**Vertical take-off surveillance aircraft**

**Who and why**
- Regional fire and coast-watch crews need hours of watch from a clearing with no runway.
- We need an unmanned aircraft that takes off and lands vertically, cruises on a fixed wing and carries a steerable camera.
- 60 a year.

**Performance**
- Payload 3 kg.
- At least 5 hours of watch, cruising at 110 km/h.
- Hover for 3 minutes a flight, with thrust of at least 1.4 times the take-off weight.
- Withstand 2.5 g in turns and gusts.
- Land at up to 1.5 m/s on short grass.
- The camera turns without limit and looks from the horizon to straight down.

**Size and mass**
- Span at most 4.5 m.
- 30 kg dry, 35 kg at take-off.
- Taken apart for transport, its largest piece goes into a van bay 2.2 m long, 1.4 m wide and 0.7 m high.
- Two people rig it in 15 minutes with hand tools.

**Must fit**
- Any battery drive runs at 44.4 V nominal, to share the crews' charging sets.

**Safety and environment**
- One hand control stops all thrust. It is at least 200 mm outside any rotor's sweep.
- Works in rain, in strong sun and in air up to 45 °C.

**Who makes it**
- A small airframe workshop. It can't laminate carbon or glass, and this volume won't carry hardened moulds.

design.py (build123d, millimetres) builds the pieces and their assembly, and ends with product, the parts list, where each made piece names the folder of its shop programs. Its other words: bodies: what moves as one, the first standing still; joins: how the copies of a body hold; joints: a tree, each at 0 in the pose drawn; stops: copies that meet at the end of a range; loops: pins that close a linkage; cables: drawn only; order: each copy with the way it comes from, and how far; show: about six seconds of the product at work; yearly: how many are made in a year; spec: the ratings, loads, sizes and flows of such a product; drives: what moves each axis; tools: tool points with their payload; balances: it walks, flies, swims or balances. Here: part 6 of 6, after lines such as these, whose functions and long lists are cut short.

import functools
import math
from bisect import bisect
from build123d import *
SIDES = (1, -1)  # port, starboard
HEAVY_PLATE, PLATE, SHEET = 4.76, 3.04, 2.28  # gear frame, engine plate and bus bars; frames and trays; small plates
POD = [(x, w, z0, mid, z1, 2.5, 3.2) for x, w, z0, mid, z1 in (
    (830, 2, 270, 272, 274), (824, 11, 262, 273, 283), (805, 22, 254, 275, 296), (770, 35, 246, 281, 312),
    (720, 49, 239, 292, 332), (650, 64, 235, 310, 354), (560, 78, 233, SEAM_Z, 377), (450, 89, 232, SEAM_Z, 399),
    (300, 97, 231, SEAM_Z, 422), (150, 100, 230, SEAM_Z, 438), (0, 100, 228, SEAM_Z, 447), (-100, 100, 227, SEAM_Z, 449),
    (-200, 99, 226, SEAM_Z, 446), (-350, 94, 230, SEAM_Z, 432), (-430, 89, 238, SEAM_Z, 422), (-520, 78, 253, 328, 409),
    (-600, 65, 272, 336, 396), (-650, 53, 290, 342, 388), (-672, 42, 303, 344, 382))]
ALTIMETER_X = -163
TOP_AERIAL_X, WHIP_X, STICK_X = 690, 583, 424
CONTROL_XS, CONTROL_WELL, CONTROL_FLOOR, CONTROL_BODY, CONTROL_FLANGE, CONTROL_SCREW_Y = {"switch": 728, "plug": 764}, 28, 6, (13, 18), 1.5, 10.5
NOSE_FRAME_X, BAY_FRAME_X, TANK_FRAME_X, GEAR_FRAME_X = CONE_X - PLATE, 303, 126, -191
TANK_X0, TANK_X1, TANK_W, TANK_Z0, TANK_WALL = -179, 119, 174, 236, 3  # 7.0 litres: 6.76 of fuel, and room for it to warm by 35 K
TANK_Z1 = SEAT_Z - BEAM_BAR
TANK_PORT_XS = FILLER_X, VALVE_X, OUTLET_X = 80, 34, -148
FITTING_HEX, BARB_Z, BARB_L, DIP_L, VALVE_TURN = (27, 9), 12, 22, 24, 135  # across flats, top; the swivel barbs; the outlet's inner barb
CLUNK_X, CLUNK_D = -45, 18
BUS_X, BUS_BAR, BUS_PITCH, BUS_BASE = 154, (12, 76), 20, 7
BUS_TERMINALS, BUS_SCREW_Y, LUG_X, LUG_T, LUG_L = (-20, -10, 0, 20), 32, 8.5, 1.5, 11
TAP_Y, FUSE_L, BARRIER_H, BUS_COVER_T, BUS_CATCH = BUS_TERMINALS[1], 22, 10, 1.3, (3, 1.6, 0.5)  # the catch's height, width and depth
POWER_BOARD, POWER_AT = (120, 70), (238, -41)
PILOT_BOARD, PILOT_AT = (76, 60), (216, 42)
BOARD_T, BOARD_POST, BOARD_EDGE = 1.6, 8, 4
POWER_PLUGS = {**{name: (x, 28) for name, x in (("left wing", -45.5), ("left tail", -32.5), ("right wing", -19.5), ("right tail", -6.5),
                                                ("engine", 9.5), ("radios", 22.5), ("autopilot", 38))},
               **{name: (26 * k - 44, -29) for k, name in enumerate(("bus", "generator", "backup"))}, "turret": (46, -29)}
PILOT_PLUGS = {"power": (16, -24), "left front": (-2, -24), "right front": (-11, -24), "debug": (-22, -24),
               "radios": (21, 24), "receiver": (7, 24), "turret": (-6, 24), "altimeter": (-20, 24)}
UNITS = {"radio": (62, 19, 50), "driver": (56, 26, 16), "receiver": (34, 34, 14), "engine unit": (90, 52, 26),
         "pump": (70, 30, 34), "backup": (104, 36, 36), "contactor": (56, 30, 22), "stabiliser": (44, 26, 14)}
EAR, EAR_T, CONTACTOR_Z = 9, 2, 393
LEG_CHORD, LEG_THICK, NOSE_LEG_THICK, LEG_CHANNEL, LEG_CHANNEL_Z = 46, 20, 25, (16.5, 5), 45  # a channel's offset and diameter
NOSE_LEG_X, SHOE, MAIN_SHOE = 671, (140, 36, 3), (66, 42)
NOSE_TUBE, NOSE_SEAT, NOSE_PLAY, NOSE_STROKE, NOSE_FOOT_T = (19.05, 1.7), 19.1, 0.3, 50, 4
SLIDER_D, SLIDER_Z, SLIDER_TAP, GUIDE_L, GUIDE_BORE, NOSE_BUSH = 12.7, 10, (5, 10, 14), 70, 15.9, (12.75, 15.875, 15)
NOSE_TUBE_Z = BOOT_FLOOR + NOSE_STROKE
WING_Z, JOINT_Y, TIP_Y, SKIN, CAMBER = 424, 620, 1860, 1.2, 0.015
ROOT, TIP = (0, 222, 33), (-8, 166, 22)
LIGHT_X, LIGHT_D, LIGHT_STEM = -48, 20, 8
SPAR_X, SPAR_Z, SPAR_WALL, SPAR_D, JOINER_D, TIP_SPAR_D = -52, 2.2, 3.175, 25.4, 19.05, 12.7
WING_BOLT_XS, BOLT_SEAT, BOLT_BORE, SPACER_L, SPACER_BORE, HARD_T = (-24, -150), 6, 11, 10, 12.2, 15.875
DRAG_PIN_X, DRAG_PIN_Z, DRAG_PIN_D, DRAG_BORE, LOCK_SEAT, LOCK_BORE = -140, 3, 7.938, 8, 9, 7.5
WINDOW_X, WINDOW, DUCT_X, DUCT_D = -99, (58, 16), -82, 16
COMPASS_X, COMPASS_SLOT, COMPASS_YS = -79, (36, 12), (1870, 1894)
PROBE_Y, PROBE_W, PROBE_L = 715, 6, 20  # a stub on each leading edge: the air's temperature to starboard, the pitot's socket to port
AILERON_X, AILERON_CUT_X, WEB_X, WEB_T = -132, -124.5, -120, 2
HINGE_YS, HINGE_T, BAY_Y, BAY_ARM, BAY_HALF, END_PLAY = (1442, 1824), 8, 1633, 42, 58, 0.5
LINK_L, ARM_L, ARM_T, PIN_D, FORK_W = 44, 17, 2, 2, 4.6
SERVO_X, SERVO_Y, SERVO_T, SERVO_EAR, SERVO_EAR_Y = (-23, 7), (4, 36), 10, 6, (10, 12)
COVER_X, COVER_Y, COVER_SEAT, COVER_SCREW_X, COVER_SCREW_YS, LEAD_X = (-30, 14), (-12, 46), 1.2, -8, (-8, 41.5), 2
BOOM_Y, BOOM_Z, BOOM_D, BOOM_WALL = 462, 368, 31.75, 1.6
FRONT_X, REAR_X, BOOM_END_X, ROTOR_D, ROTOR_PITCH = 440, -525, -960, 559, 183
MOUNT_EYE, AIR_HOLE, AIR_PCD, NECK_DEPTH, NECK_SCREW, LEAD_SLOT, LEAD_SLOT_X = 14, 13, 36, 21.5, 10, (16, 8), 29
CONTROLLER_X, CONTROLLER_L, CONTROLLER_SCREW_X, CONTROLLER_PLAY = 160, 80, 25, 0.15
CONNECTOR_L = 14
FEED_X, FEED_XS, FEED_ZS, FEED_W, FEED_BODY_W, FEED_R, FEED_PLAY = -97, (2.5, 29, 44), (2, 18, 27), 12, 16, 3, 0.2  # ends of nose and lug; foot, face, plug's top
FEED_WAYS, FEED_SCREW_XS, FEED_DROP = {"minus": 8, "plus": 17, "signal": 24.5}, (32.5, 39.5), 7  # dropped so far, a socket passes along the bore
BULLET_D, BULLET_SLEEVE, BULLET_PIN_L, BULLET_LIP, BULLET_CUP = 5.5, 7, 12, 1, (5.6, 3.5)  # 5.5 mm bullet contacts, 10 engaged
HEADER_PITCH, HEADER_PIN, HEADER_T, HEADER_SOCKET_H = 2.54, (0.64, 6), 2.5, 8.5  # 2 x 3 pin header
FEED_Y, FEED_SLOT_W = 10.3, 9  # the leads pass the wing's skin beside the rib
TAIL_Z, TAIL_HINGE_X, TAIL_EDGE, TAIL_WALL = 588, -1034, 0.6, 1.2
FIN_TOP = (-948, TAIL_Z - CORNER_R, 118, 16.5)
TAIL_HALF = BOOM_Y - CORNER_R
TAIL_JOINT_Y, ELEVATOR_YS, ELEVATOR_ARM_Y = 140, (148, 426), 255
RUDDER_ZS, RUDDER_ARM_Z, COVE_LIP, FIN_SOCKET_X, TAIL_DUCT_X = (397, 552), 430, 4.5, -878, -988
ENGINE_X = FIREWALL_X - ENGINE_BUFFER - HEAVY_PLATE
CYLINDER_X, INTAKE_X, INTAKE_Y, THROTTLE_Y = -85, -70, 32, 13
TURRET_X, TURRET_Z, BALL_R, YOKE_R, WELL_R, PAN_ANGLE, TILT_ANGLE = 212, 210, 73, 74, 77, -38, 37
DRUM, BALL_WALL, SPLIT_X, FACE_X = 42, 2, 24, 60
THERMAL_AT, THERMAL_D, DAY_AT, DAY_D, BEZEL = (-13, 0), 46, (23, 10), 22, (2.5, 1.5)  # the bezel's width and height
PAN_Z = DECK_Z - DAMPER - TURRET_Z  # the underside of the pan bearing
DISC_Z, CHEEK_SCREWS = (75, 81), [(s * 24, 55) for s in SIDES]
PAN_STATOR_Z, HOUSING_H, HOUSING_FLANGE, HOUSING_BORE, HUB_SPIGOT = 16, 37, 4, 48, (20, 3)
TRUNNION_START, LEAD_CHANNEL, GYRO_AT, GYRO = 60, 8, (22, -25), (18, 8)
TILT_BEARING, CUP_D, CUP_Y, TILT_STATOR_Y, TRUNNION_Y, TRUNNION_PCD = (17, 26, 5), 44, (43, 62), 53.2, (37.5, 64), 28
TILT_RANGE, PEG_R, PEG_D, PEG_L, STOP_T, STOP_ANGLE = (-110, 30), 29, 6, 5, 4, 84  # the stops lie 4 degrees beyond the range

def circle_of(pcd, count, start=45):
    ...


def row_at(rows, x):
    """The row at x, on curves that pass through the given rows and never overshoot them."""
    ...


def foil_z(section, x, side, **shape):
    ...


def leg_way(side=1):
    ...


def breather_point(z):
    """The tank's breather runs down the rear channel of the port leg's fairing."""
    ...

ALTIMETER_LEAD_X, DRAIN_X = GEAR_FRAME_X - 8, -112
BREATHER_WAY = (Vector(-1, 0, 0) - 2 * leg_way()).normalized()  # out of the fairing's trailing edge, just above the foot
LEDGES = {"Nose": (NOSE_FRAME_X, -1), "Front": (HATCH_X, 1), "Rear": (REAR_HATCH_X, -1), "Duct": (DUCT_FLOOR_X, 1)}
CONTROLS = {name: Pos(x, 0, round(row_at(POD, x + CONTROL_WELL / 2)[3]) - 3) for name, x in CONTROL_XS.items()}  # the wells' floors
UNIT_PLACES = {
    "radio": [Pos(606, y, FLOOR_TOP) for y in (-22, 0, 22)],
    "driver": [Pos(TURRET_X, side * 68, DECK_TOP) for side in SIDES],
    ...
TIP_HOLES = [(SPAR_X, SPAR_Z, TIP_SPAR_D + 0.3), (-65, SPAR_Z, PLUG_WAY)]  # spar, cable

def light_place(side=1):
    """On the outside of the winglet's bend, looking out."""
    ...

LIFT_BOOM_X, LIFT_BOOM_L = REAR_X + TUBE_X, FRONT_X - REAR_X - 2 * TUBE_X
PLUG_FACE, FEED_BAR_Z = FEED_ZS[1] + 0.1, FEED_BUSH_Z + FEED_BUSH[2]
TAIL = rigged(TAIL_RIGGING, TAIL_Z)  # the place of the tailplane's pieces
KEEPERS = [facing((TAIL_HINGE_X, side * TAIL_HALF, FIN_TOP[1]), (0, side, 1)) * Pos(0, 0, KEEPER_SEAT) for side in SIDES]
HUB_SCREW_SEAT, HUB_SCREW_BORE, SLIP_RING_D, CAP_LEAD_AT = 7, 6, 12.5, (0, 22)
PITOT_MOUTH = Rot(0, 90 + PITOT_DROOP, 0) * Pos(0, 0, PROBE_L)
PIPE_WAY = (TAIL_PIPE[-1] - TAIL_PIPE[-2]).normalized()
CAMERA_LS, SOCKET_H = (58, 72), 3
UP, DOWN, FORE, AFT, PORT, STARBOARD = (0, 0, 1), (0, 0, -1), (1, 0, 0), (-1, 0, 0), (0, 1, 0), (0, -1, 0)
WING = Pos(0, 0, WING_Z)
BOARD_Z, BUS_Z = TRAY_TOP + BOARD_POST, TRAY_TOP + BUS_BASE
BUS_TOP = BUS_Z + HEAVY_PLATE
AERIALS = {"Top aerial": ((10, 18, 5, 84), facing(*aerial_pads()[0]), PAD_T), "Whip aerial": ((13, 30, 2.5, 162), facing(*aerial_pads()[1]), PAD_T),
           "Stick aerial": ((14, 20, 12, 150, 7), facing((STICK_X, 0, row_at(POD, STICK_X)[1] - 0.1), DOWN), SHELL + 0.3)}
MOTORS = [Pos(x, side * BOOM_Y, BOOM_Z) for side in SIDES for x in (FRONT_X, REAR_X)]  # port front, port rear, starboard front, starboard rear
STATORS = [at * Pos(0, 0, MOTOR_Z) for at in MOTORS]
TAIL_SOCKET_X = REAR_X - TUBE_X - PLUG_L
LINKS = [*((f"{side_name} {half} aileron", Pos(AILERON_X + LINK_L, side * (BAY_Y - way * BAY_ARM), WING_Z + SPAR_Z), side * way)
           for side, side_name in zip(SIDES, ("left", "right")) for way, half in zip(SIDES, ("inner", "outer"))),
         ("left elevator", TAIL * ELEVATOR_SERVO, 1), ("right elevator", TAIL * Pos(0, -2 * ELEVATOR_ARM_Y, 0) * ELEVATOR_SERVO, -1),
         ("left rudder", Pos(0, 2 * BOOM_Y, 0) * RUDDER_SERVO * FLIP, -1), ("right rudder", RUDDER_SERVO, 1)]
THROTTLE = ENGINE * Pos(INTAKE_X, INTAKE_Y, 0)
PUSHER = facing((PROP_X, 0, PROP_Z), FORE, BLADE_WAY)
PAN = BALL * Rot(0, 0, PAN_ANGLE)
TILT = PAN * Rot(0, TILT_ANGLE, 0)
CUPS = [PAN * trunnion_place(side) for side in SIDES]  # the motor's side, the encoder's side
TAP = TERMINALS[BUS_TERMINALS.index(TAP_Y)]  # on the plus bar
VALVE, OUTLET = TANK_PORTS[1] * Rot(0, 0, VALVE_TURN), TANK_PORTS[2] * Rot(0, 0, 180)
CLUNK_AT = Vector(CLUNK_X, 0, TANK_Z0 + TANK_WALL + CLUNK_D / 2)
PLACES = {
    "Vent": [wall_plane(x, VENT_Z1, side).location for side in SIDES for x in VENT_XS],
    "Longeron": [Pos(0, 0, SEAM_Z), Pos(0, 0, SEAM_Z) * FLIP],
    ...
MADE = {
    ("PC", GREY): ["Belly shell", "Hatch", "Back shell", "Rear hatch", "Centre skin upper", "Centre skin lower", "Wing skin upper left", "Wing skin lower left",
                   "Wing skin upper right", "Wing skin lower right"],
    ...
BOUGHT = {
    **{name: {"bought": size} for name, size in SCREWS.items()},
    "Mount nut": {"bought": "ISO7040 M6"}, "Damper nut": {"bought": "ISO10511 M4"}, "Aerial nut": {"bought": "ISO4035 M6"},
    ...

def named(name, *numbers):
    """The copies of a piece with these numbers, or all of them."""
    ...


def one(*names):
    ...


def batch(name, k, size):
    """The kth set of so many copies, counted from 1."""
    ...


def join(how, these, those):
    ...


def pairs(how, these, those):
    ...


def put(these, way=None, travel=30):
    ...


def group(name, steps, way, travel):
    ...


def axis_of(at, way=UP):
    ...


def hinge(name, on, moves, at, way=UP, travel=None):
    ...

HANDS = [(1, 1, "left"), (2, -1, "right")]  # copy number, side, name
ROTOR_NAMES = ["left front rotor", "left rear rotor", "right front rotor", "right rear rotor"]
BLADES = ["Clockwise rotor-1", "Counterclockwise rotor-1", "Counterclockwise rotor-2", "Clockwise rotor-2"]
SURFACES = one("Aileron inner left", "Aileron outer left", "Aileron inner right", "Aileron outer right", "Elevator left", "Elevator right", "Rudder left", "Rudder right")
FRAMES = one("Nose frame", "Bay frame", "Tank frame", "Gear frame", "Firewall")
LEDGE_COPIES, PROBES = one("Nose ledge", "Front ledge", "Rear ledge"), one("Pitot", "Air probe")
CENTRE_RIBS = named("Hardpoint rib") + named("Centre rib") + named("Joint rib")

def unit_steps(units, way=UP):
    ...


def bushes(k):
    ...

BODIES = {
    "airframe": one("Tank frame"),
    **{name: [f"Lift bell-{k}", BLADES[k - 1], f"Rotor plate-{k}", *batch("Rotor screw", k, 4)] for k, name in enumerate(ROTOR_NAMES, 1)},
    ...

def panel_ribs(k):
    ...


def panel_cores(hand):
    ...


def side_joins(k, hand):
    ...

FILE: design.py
JOINS = [
    *join("glue", FRAMES, named("Longeron") + one("Belly shell")), *join("glue", named("Longeron"), one("Belly shell")),
    *pairs("glue", one("Battery floor", "Turret deck", "Rear tray") * 2, FRAMES[:2] + FRAMES[3:4] + FRAMES[1:3] + FRAMES[4:]),
    *join("glue", one("Belly shell"), named("Vent") + one("Chin fairing", "Keel fairing", "Altimeter")),
    *join("glue", one("Nose leg"), one("Nose leg fairing") + named("Nose bush")), *join("glue", one("Nose boot"), one("Nose slider", "Nose foot")),
    [*one("Nose leg shoe", "Nose cone"), "glue"], *join("glue", one("Scoop", "Heat shield"), one("Cowling")),
    *join("glue", one("Duct floor"), one("Firewall") + named("Longeron")), *pairs("glue", LEDGE_COPIES, one("Nose frame", "Back shell", "Back shell")),
    *pairs("glue", one(*(f"{seam} seal" for seam in LEDGES)), LEDGE_COPIES + one("Duct floor")),
    *pairs("glue", one("Scoop liner", "Filler seal", "Camera gyro"), one("Scoop", "Filler", "Camera plate")), [*one("Bus cover", "Bus block"), "snap"],
    *pairs("glue", one("Nose trim", "Bay trim", "Tank trim", "Gear trim"), FRAMES), *pairs("glue", named("Foam pad"), FRAMES[2:4] + named("Battery stop")),
    [*one("Thermal pad", "Avionics tray"), "glue"],
    *join("overmould", one("Tank"), named("Tank insert")), [*one("Clunk", "Tank"), "rests"],
    *pairs("press", named("Large bush") + one("Small bush", "Short bush"), one("Firewall", "Firewall", "Bay frame", "Nose frame", "Pan cap")),
    *join("tie", named("Tank strap"), one("Tank") + named("Wing beam")), *join("tie", named("Battery strap"), named("Lift battery") + one("Battery floor")),
    *join("glue", CENTRE_RIBS, one("Centre spar", "Rear spar", "Centre skin upper", "Centre skin lower")),
    *join("glue", named("Centre core"), one("Centre spar", "Centre skin upper", "Centre skin lower")),
    *join("glue", one("Centre skin upper"), one("Centre skin lower", "Wing fairing")), *join("glue", named("Pylon"), one("Centre skin lower")),
    *pairs("glue", PROBES, named("Wing rib B")),
    *(pair for k, _, hand in HANDS for pair in side_joins(k, hand)), [*one("Tailplane centre", "Tail spar"), "glue"],
    *(bond for k, surface in enumerate(SURFACES, 1) for bond in join("glue", [surface], bushes(k))),
    *pairs("press", named("Clevis pin"), [rod_ for rod_ in named("Pushrod") for _ in SIDES]),
    *pairs("glue", one("Pan stator", "Pan rotor", "Slip ring", "Slip ring rotor", "Tilt stator", "Tilt rotor", "Thermal window", "Day window"),
           one("Pan housing", "Pan hub", "Pan cap", "Pan hub", "Tilt cup", "Trunnion", "Ball visor", "Ball visor")),
    *pairs("glue", named("Encoder ring") + named("Encoder reader"), ["Pan hub-1", "Trunnion-2", "Pan cap-1", "Tilt cup-2"])]


def surface_steps(k):
    places = PLACES["Hinge bush"][2 * k - 2:2 * k] + [PLACES["Horn bush"][k - 1]]
    return group(f"surface {k}", [put([SURFACES[k - 1]]), *(put([bush], axis_of(at, DOWN), 8) for bush, at in zip(bushes(k), places))], AFT, 60)


def servo_steps(numbers, cover, screws_):
    at = LINKS[numbers[0] - 1][1]
    out = axis_of(at, DOWN)
    return [*(put([f"Servo case-{k}", f"Servo arm-{k}"], out) for k in numbers), put([cover], out), put(screws_, out, 10), put(named("Pushrod", *numbers), out, 15),
            *(put([clevis], axis_of(at, PORT), 6) for k in numbers for clevis in batch("Clevis pin", k, 2))]


def panel_steps(k, side, hand):
    out = (0, side, 0)
    return group(f"{hand} wing", [
        put([f"Wing joiner-{k}"]), put(panel_ribs(k), out, 700), put([f"Tip spar-{k}"], out, 110), put([f"Drag pin-{k}"], (0, -side, 0), 130),
        put([f"Wing plug-{k}"], out, 20), put([PROBES[k - 1]], FORE),
        put(one(f"Hinge rib inner {hand}"), out, 430), put([f"Servo bay-{k}"], out, 300), put([f"Aileron web-{k}"], AFT), put([f"Hinge rib outer-{k}"], out, 50),
        put(one(f"Tip block {hand}"), out), put(panel_cores(hand), UP), put(one(f"Wing skin lower {hand}"), DOWN, 40), put(one(f"Wing skin upper {hand}"), UP, 40),
        *surface_steps(2 * k - 1), *surface_steps(2 * k), put([f"Aileron rod-{k}"], out, 440),
        *servo_steps((2 * k - 1, 2 * k), f"Aileron servo cover-{k}", batch("Cover screw", k, 2)),
        put([f"Compass-{k}"], out), put(one(f"Winglet {hand}"), out, 45), put(batch("Winglet screw", k, 2), DOWN, 12), put(one(f"Tip light {hand}"), light_place(side).z_dir, 10)], out, 260)


def pod_steps(m, plugs, way):
    """A motor mount with its plugs and motor, which goes into the boom's end."""
    return group(f"motor {m}", [put([f"Motor mount-{m}"]), *(put([plug], end, 25) for plug, end in plugs),
                                put([plug.replace("Boom plug", "Neck screw") for plug, _ in plugs], UP, 10),
                                *[put([f"Tail socket-{m // 2}"], AFT, 20)] * (len(plugs) - 1), put([f"Cable guard-{m}"], DOWN),
                                put([f"Lift stator-{m}", f"Lift bell-{m}"], DOWN, 40), put(batch("Motor screw", m, 4), UP, 12)], way, 50)


def socket_steps(m, way):
    """Socket, controller and motor are wired up outside, and go into the boom's end one after the other."""
    return [{"group": f"socket {m}", "steps": [put([f"Feed socket-{m}"]), put(batch("Bullet socket", m, 2), DOWN, 20), put([f"Header socket-{m}"], UP, 10)]},
            {"put": [f"@socket {m}"], "path": [[0, 0, -FEED_DROP], [way * LIFT_BOOM_L * 0.6, 0, 0]]}, put([f"Lift controller-{m}"], (way, 0, 0), 150)]


def feed_plug_steps(k):
    return [*group(f"feed plug {k}", [put([f"Feed plug-{k}"]), put(batch("Bullet pin", k, 4), UP, 22), put(batch("Header", k, 2), DOWN, 5),
                                      *(put([bush], way, 10) for bush, way in zip(batch("Feed bush", k, 2), (FORE, AFT)))], DOWN, 25),
            put(batch("Plug screw", k, 2), DOWN, 20)]


def boom_steps(k, hand):
    plugs = batch("Boom plug", k, 3)
    return [*group(f"{hand} boom", [
        put([f"Lift boom-{k}"]), put(batch("Boom hanger", k, 2), FORE, 560), put(batch("Hanger pin", k, 2), DOWN, 8),
        *socket_steps(2 * k - 1, 1), *pod_steps(2 * k - 1, [(plugs[0], AFT)], FORE), *socket_steps(2 * k, -1), *pod_steps(2 * k, [(plugs[1], FORE), (plugs[2], AFT)], AFT),
        put(batch("Socket screw", k, 4), UP, 12), put(batch("Controller screw", k, 4), DOWN, 10), put(batch("Boom screw", k, 6)[:4], UP, 10),
        put([f"Front pod tub-{k}", f"Rear pod tub-{k}"], DOWN, 60)], DOWN, 30), put(batch("Wing bolt", k + 2, 2), UP, 40)]


def tail_steps(k, side, hand):
    out = (0, side, 0)
    return [put(one(f"Tailplane {hand}"), out, 320), put(one(f"Fin {hand}"), out), *surface_steps(4 + k), put([f"Elevator rod-{k}"], out, 330),
            *servo_steps((4 + k,), f"Elevator servo cover {hand}-1", batch("Cover screw", 2 + k, 2)),
            *surface_steps(6 + k), put([f"Rudder rod-{k}"], UP, 220), put([f"Keeper screw-{k}"], axis_of(KEEPERS[k - 1]), 12),
            *servo_steps((6 + k,), f"Rudder servo cover {hand}-1", batch("Cover screw", 4 + k, 2)), put([f"Tail boom-{k}"], FORE, 90), put([f"Tail plug-{k}"], FORE, 65)]


def cheek_steps(k):
    out = axis_of(CUPS[k - 1])
    return [put([f"Trunnion-{k}"], out), put(batch("Trunnion screw", k, 3), out, 10),
            put([f"Tilt bearing outer-{k}", f"Tilt bearing inner-{k}"], out, 25),
            *group(f"cheek {k}", [put([f"Yoke cheek-{k}"]), put([f"Tilt cup-{k}"], axis_of(CUPS[k - 1], DOWN), 25)], out, 30)]


def lid_screw_steps(k):
    return [put([f"{name}-{n}"], axis_of(PLACES[name][n - 1]), 12) for n in range(4 * k - 3, 4 * k + 1) for name in ("Lid washer", "Lid screw")]


LOOK = axis_of(TILT, FORE)
TURRET_STEPS = [
    put(one("Ball shell")),
    *group("cameras", [put(one("Camera plate")), put(one("Thermal camera", "Day camera", "Camera gyro"), axis_of(TILT, AFT), 40), put(named("Camera screw"), LOOK, 10)], LOOK, 80),
    put(one("Ball visor"), LOOK, 40), put(named("Visor screw"), LOOK, 40), put(one("Thermal window", "Day window"), LOOK, 5), *cheek_steps(1), *cheek_steps(2),
    put(one("Tilt stator", "Tilt rotor"), axis_of(CUPS[0])), put(["Encoder ring-2"], axis_of(CUPS[1])), put(["Encoder reader-2"], axis_of(CUPS[1])),
    *(put([f"Cheek cap-{k}"], axis_of(CUPS[k - 1]), 10) for k in (1, 2)), put(one("Yoke disc"), UP), put(named("Cheek screw"), UP, 14),
    *group("turret plate", [put(one("Turret plate")), put(named("Turret damper"), UP, 6), put(named("Damper screw"), DOWN, 10)], UP, 10),
    put(one("Pan bearing outer", "Pan bearing inner"), UP), put(one("Pan hub"), UP), put(named("Hub screw"), UP, 40), put(one("Pan rotor"), UP), put(one("Encoder ring"), UP),
    *group("pan housing", [put(one("Pan housing")), put(one("Pan stator"), DOWN)], UP, 40), put(named("Housing screw"), UP, 40),
    *group("pan cap", [put(one("Pan cap")), put(one("Encoder reader"), DOWN, 5), put(one("Short bush"), UP, 5)], UP, 10),
    put(named("Pan cap screw"), UP, 10), put(one("Slip ring", "Slip ring rotor"), UP)]

ORDER = [
    put(one("Tank frame")), put(one("Tank trim"), AFT, 6), put(one("Turret deck"), FORE), put(["Foam pad-1"], AFT, 6),
    *group("bay frame", [put(one("Bay frame")), put(one("Bay trim") + ["Large bush-3"], AFT, 6), *unit_steps(one("Lift contactor"), FORE)], FORE, 30),
    *group("battery floor", [put(one("Battery floor")), put(named("Battery stop"), UP), put(named("Stop screw"), UP, 10),
                             put(["Foam pad-3"], AFT, 6), put(["Foam pad-4"], FORE, 6)], FORE, 30),
    *group("nose frame", [put(one("Nose frame")), put(one("Small bush", "Nose trim"), AFT, 6)], FORE, 140),
    *group("tank", [put(one("Tank")), put(named("Tank insert"), UP, 12), put(named("Tank seal"), UP, 5),
                    {"put": one("Clunk"), "turn": {"at": list(CLUNK_AT + Vector(CLUNK_D, 0, 0)), "axis": list(PORT), "angle": 90},
                     "path": [[OUTLET_X - CLUNK_X - CLUNK_D, 0, 0], [0, 0, TANK_Z1 - TANK_Z0]]},
                    put(one("Tank outlet", "Vent valve", "Filler"), UP, 40), put(one("Filler seal"), UP, 12)], AFT, 30),
    put(named("Wing beam"), UP), put(named("Beam screw", 1, 2), FORE, 20), {"put": named("Tank strap"), "in_place": "tied"},
    *group("gear frame", [put(one("Gear frame")), put(one("Gear beam", "Gear trim"), AFT), put(named("Gear screw"), FORE, 15), put(["Foam pad-2"], FORE, 6)], AFT, 30),
    put(named("Beam screw", 3, 4), AFT, 20),
    *(put([f"Longeron-{k}"], (0, side, 0)) for k, side, _ in HANDS), put(named("Lid block"), UP), put(named("Payload post"), UP, 10), *unit_steps(named("Radio")),
    put(one("Nose post"), UP), put(batch("Post screw", 2, 4), DOWN, 18), put(one("Nose brace"), FORE, 130), put(named("Brace screw"), DOWN, 15), put(batch("Post screw", 1, 4), UP, 18),
    put(one("Nose ledge"), UP, 60), put(one("Nose seal"), UP, 60),
    *group("belly", [put(one("Belly shell")), *(put([vent], axis_of(at, DOWN), 20) for vent, at in zip(named("Vent"), PLACES["Vent"])),
                     put(one("Chin fairing", "Keel fairing", "Altimeter", "Stick aerial"), DOWN),
                     put(["Aerial nut-3"], UP, 12)], DOWN, 110),
    *(step for k, side, hand in HANDS for step in (put([f"Main leg-{k}"], -leg_way(side), 100), put([f"Leg screw-{k}"], AFT, 37),
                                                   *(put(one(f"Main leg {part} {hand}"), -leg_way(side), 300) for part in ("shoe", "fairing")))),
    put(named("Foot"), DOWN, 5), put(named("Foot screw"), DOWN, 15),
    *group("rear tray", [put(one("Rear tray")), *unit_steps(one("Engine unit", "Fuel pump", "Backup battery"))], AFT, 20),
    *group("firewall", [put(one("Firewall")), put(named("Large bush", 1, 2), FORE, 5), put(named("Engine mount"), AFT), put(named("Mount nut"), FORE, 20)], AFT, 30),
    put(one("Duct floor"), UP, 110), put(one("Duct seal"), UP, 110),
    *group("nose", [put(one("Nose cone")), put(one("Top aerial"), UP), put(one("Whip aerial", "Nose leg shoe"), DOWN), put(["Aerial nut-1"], DOWN, 6), put(["Aerial nut-2"], UP, 6),
                    put(one("Arming plug", "Ignition switch"), UP), put(named("Switch screw"), UP, 15)], FORE, 140),
    put(named("Cone screw"), AFT, 40),
    *group("nose leg", [put(one("Nose leg")), *(put([bush], DOWN, GUIDE_L) for bush in named("Nose bush")), put(one("Nose leg fairing"), DOWN, 170),
                        *group("strut", [put(one("Gas spring", "Gas spring rod")), put(one("Nose slider"), DOWN, 10)], UP, 305),
                        put(one("Nose boot"), DOWN, 52), put(one("Nose foot"), DOWN, 5)], DOWN, 90),
    put(one("Nose leg screw"), PORT, 80),
    *group("turret", TURRET_STEPS, DOWN, 190), put(named("Damper nut"), UP, 12), *unit_steps(named("Turret driver") + one("Turret controller")),
    put(named("Tray post"), UP, 10),
    put(one("Avionics tray"), UP, 90), put(named("Tray screw"), UP, 10), put(named("Board post") + named("Board damper"), UP, 10),
    put(one("Thermal pad"), UP, 10), put(one("Power board", "Autopilot board"), UP), put(named("Board screw") + named("Autopilot screw"), UP, 10),
    *unit_steps(one("Satellite receiver", "Bus block")), put(named("Bus bar"), UP), put(named("Bus screw"), UP, 12),
    put(named("Cable lug") + one("Tap fuse"), UP), put(named("Terminal screw"), UP, 10), put(one("Bus cover"), UP),
    *group("engine", [put(one("Engine", "Crank")), put(one("Engine plate"), FORE), put(named("Engine screw"), FORE, 20)], AFT, 30), put(named("Mount screw"), AFT, 12),
    put(one("Throttle body", "Throttle valve"), PORT), put(named("Throttle screw"), PORT, 15),
    *group("cowling", [put(one("Cowling")), put(one("Scoop"), UP), put(one("Heat shield"), FORE, 230), put(one("Scoop liner"), DOWN, 12)], AFT, 310),
    put(named("Cowling screw"), AFT, 200), put(one("Exhaust stub"), PIPE_WAY, 20),
    put(one("Pusher propeller"), AFT), put(one("Propeller plate"), AFT), put(named("Propeller screw"), AFT),
    *group("back shell", [put(one("Back shell")), put(LEDGE_COPIES[1:], DOWN, 130), put(one("Front seal", "Rear seal"), UP, 130)], UP, 130),
    *lid_screw_steps(2), put(batch("Wing spacer", 1, 4), UP),
    *group("centre wing", [put(one("Centre spar")),
                           *(put(batch("Hardpoint rib", k, 2) + batch("Centre rib", k, 2) + [f"Joint rib-{k}"], (0, side, 0), 600) for k, side, _ in HANDS),
                           put(one("Rear spar"), PORT, 2 * JOINT_Y), *(put([f"Wing socket-{k}"], (0, side, 0), 20) for k, side, _ in HANDS),
                           put(named("Centre core"), UP), put(one("Centre skin lower"), DOWN), put(one("Centre skin upper"), UP), put(one("Wing fairing"), UP),
                           put(batch("Wing spacer", 2, 4), DOWN, 12), put(named("Pylon"), DOWN),
                           *feed_plug_steps(1), *feed_plug_steps(2)], UP, 50),
    put(batch("Wing bolt", 1, 4), UP, 40), *(step for k, _, hand in HANDS for step in boom_steps(k, hand)),
    *group("tail", [put(one("Tail spar")), put(one("Tailplane centre"), PORT, 600), *(step for hand in HANDS for step in tail_steps(*hand))], AFT, 70),
    put(named("Boom screw", 5, 6, 11, 12), UP, 10), put(named("Front pod cap", 1, 2) + named("Rear pod cap", 1, 2), UP), put(named("Pod screw"), UP, 12),
    *(step for hand in HANDS for step in panel_steps(*hand)), put(named("Lock screw"), UP, 25), put(one("Pitot tube"), axis_of(PITOT_MOUTH), 12),
    put(BLADES, DOWN), put(named("Rotor plate"), DOWN), put(named("Rotor screw"), DOWN), put(one("Rear hatch"), UP, 130), *lid_screw_steps(3),
    *(put([pack], UP, 130) for pack in named("Lift battery")), {"put": named("Battery strap"), "in_place": "tied"},
    put(one("Payload plate"), UP, 130), put(named("Payload screw"), UP, 10), put(one("Hatch"), UP, 130), *lid_screw_steps(1)]

JOINTS = [*(hinge(name, "airframe", name, at) for name, at in zip(ROTOR_NAMES, STATORS)), hinge("pusher", "airframe", "pusher", PUSHER),
          hinge("throttle", "airframe", "throttle", THROTTLE * Pos(0, THROTTLE_Y, 0), UP, [0, 80]), hinge("turret pan", "airframe", "yoke", PAN),
          hinge("turret tilt", "yoke", "ball", PAN, STARBOARD, [TILT_ANGLE + end for end in TILT_RANGE]),
          {"name": "nose strut", "type": "slide", "on": "airframe", "moves": "nose strut", "at": [NOSE_LEG_X, 0, NOSE_TUBE_Z], "axis": list(UP),
           "range": [0, NOSE_STROKE], "holds_by": one("Gas spring", "Gas spring rod")}]
STOPS = [{"joint": "nose strut", "at": at, "between": one(*pair)} for at, pair in ((0, ("Gas spring rod", "Gas spring")), (NOSE_STROKE, ("Nose boot", "Nose leg")))]
DRIVES = [*({"joint": name, "by": [f"Lift stator-{k}", f"Lift bell-{k}"], "rated": 3, "peak": 4.8, "speed": 47400} for k, name in enumerate(ROTOR_NAMES, 1)),
          {"joint": "pusher", "by": one("Engine", "Crank"), "rated": 2, "peak": 2.4, "speed": 51000},
          {"joint": "throttle", "by": one("Throttle body", "Throttle valve"), "rated": 0.3, "peak": 0.5, "speed": 200},
          {"joint": "turret pan", "by": one("Pan stator", "Pan rotor"), "rated": 0.25, "peak": 0.7, "speed": 120},
          {"joint": "turret tilt", "by": one("Tilt stator", "Tilt rotor"), "rated": 0.1, "peak": 0.28, "speed": 120}]
LOOPS = []
for k, (name, at, _) in enumerate(LINKS, 1):
    throw = 20 if "aileron" in name else 25
    JOINTS += [hinge(f"{name} servo", "airframe", f"{name} servo", at, PORT, [-throw, throw]),
               hinge(f"{name} pushrod", f"{name} servo", f"{name} pushrod", at * Pos(0, 0, -ARM_L), PORT, [-throw, throw]),
               hinge(name, "airframe", name, at * Pos(-LINK_L, 0, 0), PORT, [-throw, throw])]
    LOOPS += [{"between": [f"{name} pushrod", name], "at": list((at * Pos(-LINK_L, 0, -ARM_L)).position), "axis": list(axis_of(at, PORT))}]
    DRIVES += [{"joint": f"{name} servo", "by": [f"Servo case-{k}", f"Servo arm-{k}"], "rated": 0.75, "peak": 1.25, "speed": 300}]


def cable(d, finish, *corners, body="airframe"):
    """Straight runs between corners, with bends of 3.3 diameters' radius."""
    points = [Vector(corner) for corner in corners]
    ways = [(b - a).normalized() for a, b in zip(points, points[1:])]
    through = [(points[0], ways[0])]
    for at, before, after in zip(points[1:], ways, ways[1:]):
        reach = 3.3 * d * math.tan(math.radians(before.get_angle(after)) / 2)
        through += [(at - before * reach, before), (at + after * reach, after)]
    through += [(points[-1], ways[-1])]
    kept = [step for step, last in zip(through, [None] + through) if last is None or (step[0] - last[0]).dot(step[1]) > 0.3]
    return {"d": d, "finish": finish, "through": [[body, [round(c, 2) for c in at], [round(c, 3) for c in way]] for at, way in kept]}


def plug(board, name, dx=0, dy=0):
    """A cable's first corners: the top of a socket, and a point above it at the height that follows."""
    at, (x, y), high = (POWER_AT, POWER_PLUGS[name], 4 if name == "autopilot" else 10) if board == "power" else (PILOT_AT, PILOT_PLUGS[name], 4)
    return lambda z: [(at[0] + x + dx, at[1] + y + dy, level_) for level_ in (BOARD_Z + BOARD_T + high, z)]


def lug(pole, y, dy, z):
    x = BUS_X + pole * (BUS_PITCH / 2 + LUG_X)
    return [(x, y + dy, BUS_TOP + 3.5), (x, y + dy, z)]


def sided(side, *corners):
    return [(x, side * y, z) for x, y, z in corners]


RED, WIRE, SIGNAL, HOSE = "#b0241c plastic", "black rubber", "#5a6068 plastic", "#d9c25a plastic"
WING_WIRE_Z, UNIT_TOP = WING_Z + DRAG_PIN_Z, {kind: places[0].position.Z + UNITS[kind][2] for kind, places in UNIT_PLACES.items()}


def into_wing(x, y, z):
    """From a lane over the tank up into the wing at x; the lanes close in so that none crosses another on its way out."""
    inner = 14 + (x - FEED_X) / 2
    return [(108, y, z), (VALVE_X - 14, y, z), (-25, inner, z), (x + (WING_WIRE_Z - z) / 2, inner, z), (x, inner, WING_WIRE_Z)]


def to_pylon(x, y, z, end):
    """Out along the wing, and down past the pylon's rib to a contact in the feed plug."""
    skin_z = WING_Z + foil_z(ROOT, x, -1) + SKIN / 2
    return into_wing(x, y, z) + [(x, BOOM_Y - FEED_Y - WING_WIRE_Z + skin_z, WING_WIRE_Z), (x, BOOM_Y, skin_z - FEED_Y), (x, BOOM_Y, BOOM_Z + end)]


def side_cables(side, name):
    runs, level_, lead_z = [], 404 + 3 * (side > 0), 5.5
    for hole, way in enumerate(SIDES):  # front, rear
        x, at = MOTORS[hole].position.X, {key: FEED_X + way * reach for key, reach in FEED_WAYS.items()}
        inlet = x - way * (CONTROLLER_X + CONTROLLER_L / 2)
        for pole, finish, key in ((1, RED, "plus"), (-1, WIRE, "minus")):
            runs += [cable(4.5, finish, *lug(pole, side * 20, side * (1.2 - 2.4 * hole), 396.5 + 2 * (pole > 0)),
                           *sided(side, *to_pylon(at[key], 28 + way * (5 + 2.5 * pole), 395.5, FEED_ZS[2] - BULLET_CUP[1])))]
            corners = ((at[key], 0, FEED_ZS[0] + BULLET_CUP[1]), (at[key], 3.8 * pole, -11.2), (inlet, 3.8 * pole, -6.5))  # from the socket along the boom
            runs += [cable(4.5, finish, *sided(side, *((cx, BOOM_Y + y, BOOM_Z + z) for cx, y, z in corners)))]
        socket, y = plug("power", f"{name} tail") if hole else plug("pilot", f"{name} front"), 28 + 5 * way
        corners = ((at["signal"], FEED_ZS[1] - HEADER_SOCKET_H), (at["signal"], -6.5), (inlet, -6.5))
        runs += [cable(3, SIGNAL, *socket(level_), *sided(side, (165, y, 405), *to_pylon(at["signal"], y, 401, PLUG_FACE + HEADER_T))),
                 cable(3, SIGNAL, *sided(side, *((cx, BOOM_Y, BOOM_Z + z) for cx, z in corners)))]
        for y, z, d in ((-3.1, lead_z, 3), (0, lead_z, 3), (3.1, lead_z, 3), (0, lead_z + 2.5, 1.6)):  # phases and angle sensor
            foot = AIR_PCD / 2 - math.sqrt((AIR_HOLE / 2) ** 2 - y ** 2) + 0.5
            runs += [cable(d, WIRE, *sided(side, *((x - way * reach, BOOM_Y + y, BOOM_Z + high) for reach, high in (
                (CONTROLLER_X - CONTROLLER_L / 2, z - 10), (108, z - 10), (66, z), (foot, z)))))]
    runs += [cable(3, SIGNAL, *plug("power", f"{name} wing")(level_), *sided(side, (165, 28, 405), *into_wing(FEED_X, 28, 401),
                   (FEED_X, BOOM_Y + 30, WING_WIRE_Z), (DUCT_X, JOINT_Y - 50, WING_WIRE_Z), (DUCT_X, JOINT_Y - HARD_T, WING_WIRE_Z)))]
    # outer wing: one line through both servos to the compass, which ends the bus, and on to the light
    hole_x, z, lead_x, light = TIP_HOLES[1][0], WING_Z + SPAR_Z, AILERON_X + LINK_L + LEAD_X, WING * light_place().location
    ends = {way: [(hole_x, BAY_Y - way * 1.5, z + way * 1.2), (lead_x, BAY_Y - way * 1.5, z + way * 1.2), (lead_x, BAY_Y + way * (BAY_ARM - SERVO_Y[1]), z + way * 1.2)] for way in SIDES}
    runs += [cable(2.2, SIGNAL, *sided(side, (DUCT_X, JOINT_Y + CONNECTOR_L, WING_WIRE_Z), (DUCT_X, 1470, WING_WIRE_Z), (hole_x, 1540, z - 1.2), *ends[-1])),
             cable(2.2, SIGNAL, *sided(side, *((lead_x - 2.6, ends[way][-1][1], z) for way in SIDES))),
             cable(2.2, SIGNAL, *sided(side, *ends[1][::-1], (hole_x, HINGE_YS[1] + 6, z), (-72, TIP_Y - 14, z), (-72, COMPASS_YS[0], z))),
             cable(1.6, SIGNAL, *sided(side, (-72, COMPASS_YS[1], z), (-72, 1902, z), (LIGHT_X, 1920, z + 1),
                                       (light * Pos(0, 0, -5.5)).position - Vector(0, 22, 11), (light * Pos(0, 0, -5.5)).position))]
    # tail: from the rear controller through the cable guard to the tail socket; from its plug through the rudder's servo to the elevator's, which ends the bus
    lead_x, lead_y, riser_x = TAIL_HINGE_X + LINK_L + LEAD_X, SERVO_Y[1], BOOM_END_X - 4.5
    lead_high = (TAIL * Pos(lead_x, 0, TAIL_Z)).position.Z
    past = [(CONTROLLER_X - CONTROLLER_L / 2, 6, -4), (108, 6, -4), (66, 5.8, lead_z), (29.5, 5.8, lead_z), *((x, y, lead_z) for x, y in circle_of(59, 12)[:4]),
            (-29.5, 5.8, lead_z), (-62, 5.8, lead_z), (TAIL_SOCKET_X + CONNECTOR_L - REAR_X, 0, 0)]
    return runs + [cable(2.2, SIGNAL, *sided(side, *corners)) for corners in (
        [(REAR_X + x, BOOM_Y + y, BOOM_Z + z) for x, y, z in past],
        [(TAIL_SOCKET_X - CONNECTOR_L, BOOM_Y, BOOM_Z), (riser_x, BOOM_Y, BOOM_Z), (riser_x, BOOM_Y, 497), (lead_x + 1.2, BOOM_Y, 497), (lead_x + 1.2, BOOM_Y, RUDDER_ARM_Z + lead_y)],
        [(lead_x - 1.2, BOOM_Y, RUDDER_ARM_Z + lead_y), (lead_x, BOOM_Y, FIN_TOP[1] + 9), (lead_x, TAIL_HALF + 10, lead_high), (lead_x, ELEVATOR_ARM_Y + lead_y, lead_high)])]


def over_tank(side, k):
    """Beside a wing beam, from the avionics bay to the rear bay."""
    y, z = 41.3 - 3.4 * (k % 2), 405 - 4 * (k // 2)
    return sided(side, (140, y - 4, z), (100, y, z), (-140, y, z), (-178, y - 17, z - 6), (-205, y - 17, z - 6))


def beside_packs(side, k):
    """From the avionics bay to the nose, under a longeron and clear of the packs' way out."""
    y, z = 44 - 4 * k, 315 - 3.4 * k
    return sided(side, (292, y, 388), (299.5, y, 370), (318, y, 362), (332, 72, z), (530, 64, z), (540, 42, z), (564, 38 - 3 * k, 333 - 3 * k))


def to_control(name, side):
    """The last corners of a cable that ends on a hand control."""
    x, _, z = CONTROLS[name].position - Vector(0, 0, 13)
    return sided(side, (700, 22, 327 if name == "switch" else 323), (x, 18, z), (x, CONTROL_BODY[0] / 2, z))


def in_turret(side, dx, *end, d=1.6):
    """From the slip ring through the yoke's groove and down a cheek."""
    corners = [(dx, side * 1.5, PAN_Z + HOUSING_H - 25), (dx, side * 1.5, DISC_Z[0] + 2.6), (dx, side * 63, DISC_Z[0] + 2.6), (dx, side * 65.2, 20), *((x, side * y, z) for x, y, z in end)]
    return cable(d, SIGNAL, *((PAN * Pos(corner)).position for corner in corners), body="yoke")


def in_ball(*corners):
    return cable(1.6, SIGNAL, *((TILT * Pos(corner)).position for corner in corners), body="ball")


def to_camera(side, y, length):
    """Through a trunnion, then aft beside the camera to the socket on its back."""
    run, back, beside = in_turret(side, -1, (-1, 68.5, 11), (0, 68.5, 0), (0, 60, 0)), SPLIT_X - length - SOCKET_H, side * (TRUNNION_Y[0] - 2.5)
    inside = in_ball((0, side * CUP_Y[0], 0), (0, beside, 0), (back - 6.5, beside, 0), (back - 6.5, y, 0), (back, y, 0))
    return {**run, "through": run["through"] + inside["through"]}


RING_TOP, CAP_LEAD = TURRET_Z + PAN_Z + HOUSING_H + SHEET + 6, (TURRET_X + CAP_LEAD_AT[0], CAP_LEAD_AT[1])
RADIO_TOP, ECU_TOP, STABILISER_TOP = UNIT_TOP["radio"], UNIT_TOP["engine unit"], UNIT_TOP["stabiliser"]
TAP_TOP, DAY_BACK = (TAP * Pos(LUG_X, 0, FUSE_L)).position, SPLIT_X - CAMERA_LS[1] - SOCKET_H

# Lift rail: two 6S packs in series, 44.4 V, 165 A in hover and 380 A briefly, through the contactor and its 250 A fuse to the covered bus bars;
#   8 mm2 leads through 110 A bullet contacts (41 A in hover, 95 A briefly) to four 120 A controllers in the booms; three phases and an angle sensor's lead
#   from each to its motor, which it also brakes. Nothing else feeds the bus bars: the packs are charged on the ground.
# Stop: the arming plug on the nose closes the contactor's loop and the engine unit's ignition loop, so pulling it cuts all four rotors, spark and pump.
#   The ignition switch beside it, in series, goes from off to avionics (it enables the backup battery), engine, and fly. Nothing has a friction brake.
# Power board: fed from the bus bars (15 A fuse on the bar, 1.5 mm2 leads), the engine unit's generator regulator (50 V, 3 A) or the backup battery (29.6 V),
#   each through a 10 A fuse and three diodes side by side. All rails together take 196 W at most, which is 8.6 A from the backup battery at 26 V.
#   8 V 5 A on each side: two aileron servos, elevator servo, rudder servo (1.2 A each at stall), compass, light, and the pitot or the air probe.
#   The tail's servos are fed by the rear controller's signal cable, which passes through that controller.
#   12 V 3 A for the engine unit alone, which feeds ignition, injector, pump and throttle servo. 12 V 2.5 A for the radios.
#   5 V 2 A: the autopilot, and from it the satellite receiver and the altimeter. The turret has its own 2 A fuse and, in its controller, its own 12 V 3 A converter.
# Signals: each side has one CAN line at 500 kbit/s, from the compass in the wing's tip past the power board to the elevator's servo, with 120 ohm at both ends
#   and stubs under 0.3 m. Each lift controller has its own PWM wire; engine unit, turret controller, receiver, altimeter and two radios their own serial port.
# Turret: the controller holds the line of sight by the gyro in the ball. Driver 1 has the pan motor and encoder; driver 2 the tilt motor and encoder,
#   through the slip ring, which also carries the gyro's line and the cameras' supply. Video goes to radio 3.
# The engine unit reads the tank's level sender. Fuel runs from the clunk through the outlet to the pump and on to the injector.
#   The tank breathes through its float valve and a hose that ends at the port foot, 220 beside and 200 below the engine's air inlets.
# The hoses stand among the cables, without the ear clamps at their ends and the ties along the looms
# Leads on the packs and bus bars, the lift controllers' supplies and their phases are single cores; the aerials' leads are coaxial.
# Every other cable carries its supply, return and signals, or three phases, in one sheath, and ends in a keyed plug that isn't drawn
CABLES = [
    cable(6.5, RED, (338, 29, 290), (315, 29, 290), (315, 24, 335), (315, 12, 365), (315, 12, CONTACTOR_Z - UNITS["contactor"][1] / 2)),
    cable(6.5, RED, *lug(1, 0, 0, 402), (250, 0, 402), (285, 0, CONTACTOR_Z), (BAY_FRAME_X + PLATE, 0, CONTACTOR_Z)),
    cable(6.5, WIRE, *lug(-1, 0, 0, 414), (200, 7.5, 414), (262, 4, 368), (316, -4, 366), (316, -29, 290), (338, -29, 290)),
    cable(6.5, WIRE, *sided(1, (522, 29, 290), (546, 29, 290)), *sided(-1, (546, 29, 290), (522, 29, 290))),
    *side_cables(1, "left"), *side_cables(-1, "right"),
    *(cable(1.6, SIGNAL, *sided(side, (DUCT_X - 4, JOINT_Y + CONNECTOR_L, WING_Z), (DUCT_X - 4, PROBE_Y - 6, WING_Z), (-68, PROBE_Y - 6, WING_Z - 9.2),
                                (-38, PROBE_Y - 6, WING_Z - 9.2), (-26, PROBE_Y - 1, WING_Z), (-16.5, PROBE_Y - 1, WING_Z))) for side in SIDES),
    cable(2.6, RED, TAP_TOP, TAP_TOP + Vector(0, 0, 10), (190, -45, 400), *plug("power", "bus", 2.5)(394)[::-1]),
    cable(2.6, WIRE, *lug(-1, TAP_Y, 0, 390), *plug("power", "bus", -2.5)(390)[::-1]),
    cable(3, SIGNAL, *plug("power", "autopilot")(386), *plug("pilot", "power")(386)[::-1]),
    cable(2, SIGNAL, *plug("pilot", "receiver")(381), (277, 36, 381), (277, 36, UNIT_TOP["receiver"])),
    # to the rear bay
    cable(3, WIRE, *plug("power", "generator")(394), (185, -50, 405), *over_tank(-1, 0), (-277, -42, 380), (-277, -42, ECU_TOP)),
    cable(3, SIGNAL, *plug("power", "engine")(398), (190, -30, 412), *over_tank(-1, 1), (-287, -30, 380), (-287, -30, ECU_TOP)),
    cable(3, WIRE, *plug("power", "backup")(392), (185, -56, 397), *over_tank(-1, 2), (-272, 0, 385), (-272, 0, UNIT_TOP["backup"])),
    cable(1.6, SIGNAL, (FILLER_X - 8, -9, 405), (56, -30, 405), (20, -37.9, 401), *over_tank(-1, 3)[2:], (-215, -21, 376), (-297, -24, 362), (-297, -24, ECU_TOP)),
    cable(1.6, SIGNAL, *plug("pilot", "altimeter")(390), *over_tank(1, 1), (-236, 42, 380), (-236, 42, 250), (-236, 12, 240), (ALTIMETER_LEAD_X, 0, 240),
          (ALTIMETER_LEAD_X, 0, row_at(POD, ALTIMETER_LEAD_X)[1] - 2), (ALTIMETER_X - 23, 0, row_at(POD, ALTIMETER_LEAD_X)[1] - 2)),
    cable(2, WIRE, (-322, -24, ECU_TOP), (-322, -24, 364), (-330, 52, 364), (-330, 52, UNIT_TOP["pump"])),
    cable(4, WIRE, (-352, -55, 330), (-380, -55, 330), (-412, -68, 345), (-445, -68, 345), (-485, -56, 345), (-485, -33, 345)),  # generator, injector and sensors
    cable(3, WIRE, (-352, -48, 334), (-375, -50, 338), (-412, -66, 348.5), (-445, -66, 348.5), (-480, -48, 385),
          (-490, -18, 420), (-505, -8, 440), (ENGINE_X + CYLINDER_X + 7, 0, 440)),  # spark
    cable(1.6, SIGNAL, (-352, -24, 332), (-385, -24, 332), (-400, 60, 340), (-418, 68, 341), (-445, 68, 341), (-490, 46, 322), (ENGINE_X + INTAKE_X + 11, 46, 322)),
    cable(5.5, HOSE, CLUNK_AT - Vector(17, 0, 0), (OUTLET_X, 0, CLUNK_AT.Z), (OUTLET_X, 0, TANK_Z1 - DIP_L)),
    cable(5.5, HOSE, (OUTLET * Pos(BARB_L, 0, BARB_Z)).position, (-180, 0, TANK_Z1 + BARB_Z), (-215, 0, 388), (-228, 14, 356), (-258, 52, 334), (-295, 52, 334)),
    cable(5.5, HOSE, (-365, 56, 336), (-385, 56, 336), (-412, 68, 347), (-445, 68, 347), (-485, 47, 345), (ENGINE_X + INTAKE_X + 11.5, 47, 345)),
    cable(4, HOSE, (VALVE * Pos(BARB_L, 0, BARB_Z)).position, (VALVE * Pos(BARB_L + 12, 0, BARB_Z + 1)).position, (-12, 34, 405), (-40, 37.9, 401),
          *over_tank(1, 3)[2:], (-216, 22, 372), (-222, 62, 350), (-240, 62, 300), (-240, 62, 262), breather_point(247), breather_point(LEG_CHANNEL_Z + 2),
          breather_point(LEG_CHANNEL_Z + 2) + BREATHER_WAY * 28),
    # from the hand controls: to the backup battery, the engine unit and the contactor, and between the two
    cable(1.6, SIGNAL, *to_control("switch", 1)[::-1], *beside_packs(1, 1)[::-1], (262, 50, 394), (170, 40, 404), *over_tank(1, 0), (-279, 12, 385), (-279, 12, UNIT_TOP["backup"])),
    cable(1.6, SIGNAL, *to_control("plug", 1)[::-1], *beside_packs(1, 2)[::-1], (262, 46, 391), (170, 45, 398), *over_tank(1, 2), (-307, -24, 375), (-307, -24, ECU_TOP)),
    cable(1.6, SIGNAL, *to_control("plug", -1)[::-1], *beside_packs(-1, 2)[:1:-1], (318, -22, 366), (318, -22, CONTACTOR_Z - UNITS["contactor"][1] / 2)),
    cable(2, SIGNAL, *to_control("switch", -1)[:0:-1], (748, -12, 296), (CONTROL_XS["plug"] - 5.5, -3.5, 294)),
    # to the radios
    cable(3, WIRE, *plug("power", "radios")(392), *beside_packs(-1, 0), (585, -22, 332), (585, -22, RADIO_TOP)),
    cable(2, SIGNAL, *plug("pilot", "radios")(384), *beside_packs(1, 0), (585, 0, 336), (585, 0, RADIO_TOP)),
    cable(1.6, SIGNAL, (TURRET_X + 4, 0, RING_TOP), (TURRET_X + 4, 0, 349), (300, -36, 349), (320, -42, 349), *beside_packs(-1, 1)[3:], (578, 22, 326), (578, 22, RADIO_TOP)),
    *(cable(2, WIRE, (600, y - 20, RADIO_TOP), (600, y - 20, 310), (600, y - 2, 310), (600, y - 2, RADIO_TOP)) for y in (0, 22)),
    cable(2, WIRE, (628, 0, RADIO_TOP), (628, 0, 324), (TOP_AERIAL_X, 0, 324), AERIALS["Top aerial"][1].position - Vector(0, 0, 12)),
    cable(2, WIRE, (610, -31.5, 268), (610, -41, 268), (606, -41, 246.5), (WHIP_X, 0, 245.8)),
    cable(2, WIRE, (610, 31.5, 268), (610, 41, 268), (604, 41, 246), (574, 14, 246), (566, 0, 243.5), (548, 0, 243.5), (STICK_X, 0, 244.8)),
    # turret
    cable(2.2, WIRE, *plug("power", "turret")(388), (254, -2, 392), (254, -2, 343), (282, -8, 343), (282, -8, STABILISER_TOP)),
    cable(1.6, SIGNAL, *plug("pilot", "turret")(381), (234, 3, 381), (234, 3, 346), (276, 6, 343), (276, 6, STABILISER_TOP)),
    cable(1.6, SIGNAL, (TURRET_X, 4, RING_TOP), (TURRET_X, 4, 351), (282, 16, 345), (282, 16, STABILISER_TOP)),
    cable(3, WIRE, (288, -16, STABILISER_TOP), (288, -16, 341), (232, -68, 343), (232, -68, UNIT_TOP["driver"])),
    cable(2, WIRE, (194, -68, UNIT_TOP["driver"]), (194, -68, 348), (194, 68, 348), (194, 68, UNIT_TOP["driver"])),
    cable(1.6, SIGNAL, (TURRET_X, -4, RING_TOP), (TURRET_X, -4, 349), (TURRET_X, -68, 349), (TURRET_X, -68, UNIT_TOP["driver"])),
    *(cable(1.6, SIGNAL, (CAP_LEAD[0] + dx, CAP_LEAD[1] - 0.4, TURRET_Z + PAN_Z + z), (CAP_LEAD[0] + dx, CAP_LEAD[1] - 0.4, 344),
            (TURRET_X + 8 * dx, 68, 344), (TURRET_X + 8 * dx, 68, UNIT_TOP["driver"]))
      for dx, z in ((0.9, PAN_STATOR_Z + 12), (-0.9, HOUSING_H - 2))),
    in_turret(1, 1, (1, 65.2, 17), d=2.2), in_turret(-1, 1, (1, 63, 15), (1, 56.2, 15)),
    to_camera(1, DAY_AT[0], CAMERA_LS[1]), to_camera(-1, THERMAL_AT[0], CAMERA_LS[0]),
    in_ball((SPLIT_X - GYRO[1], *GYRO_AT), (DAY_BACK - 6.5, *GYRO_AT), (DAY_BACK - 6.5, DAY_AT[0], -1.6), (DAY_BACK, DAY_AT[0], -1.6))]


def controls(roll, pitch, yaw):
    throws = (roll, roll, -roll, -roll, pitch, pitch, -yaw, yaw)
    return {f"{name} servo": throw for (name, _, _), throw in zip(LINKS, throws)}


def lift(turns):
    return {name: hand * 360 * turns for name, hand in zip(ROTOR_NAMES, (-1, 1, 1, -1))}


product = {
    "name": "Fixed-wing VTOL surveillance drone",
    "yearly": 60,
    "pieces": {**{name: {"folder": name.lower().replace(" ", "_"), "material": material, "finish": finish}
                  for (material, finish), names in MADE.items() for name in names}, **BOUGHT},
    "bodies": BODIES, "joins": JOINS, "joints": JOINTS, "stops": STOPS, "loops": LOOPS, "drives": DRIVES, "cables": CABLES, "order": ORDER,
    "tools": [{"on": "Turret deck-1", "at": [TURRET_X, 0, TURRET_Z], "payload_kg": 3}],
    "balances": True,
    "show": [{"move": {**lift(3), "turret pan": 38, "turret tilt": 37}, "seconds": 1.5, "steady": True},
             {"move": {**lift(5), "pusher": 720, "throttle": 80, **controls(0, 25, 0)}, "seconds": 1.2, "steady": True},
             {"move": {"pusher": 1800, **controls(20, 0, 25), "turret pan": 150, "turret tilt": -20}, "seconds": 1.3, "steady": True},
             {"move": {"pusher": 2880, **controls(-20, -15, -25), "turret pan": -90, "turret tilt": -70}, "seconds": 1.5, "steady": True},
             {"move": {**lift(8), "pusher": 3240, "throttle": 0, **controls(0, 0, 0), "turret pan": 0, "turret tilt": 0}, "seconds": 1.5, "steady": True}],
    "spec": {"size": [1900, 4000, None], "grams": 30000, "volts": 44.4}}
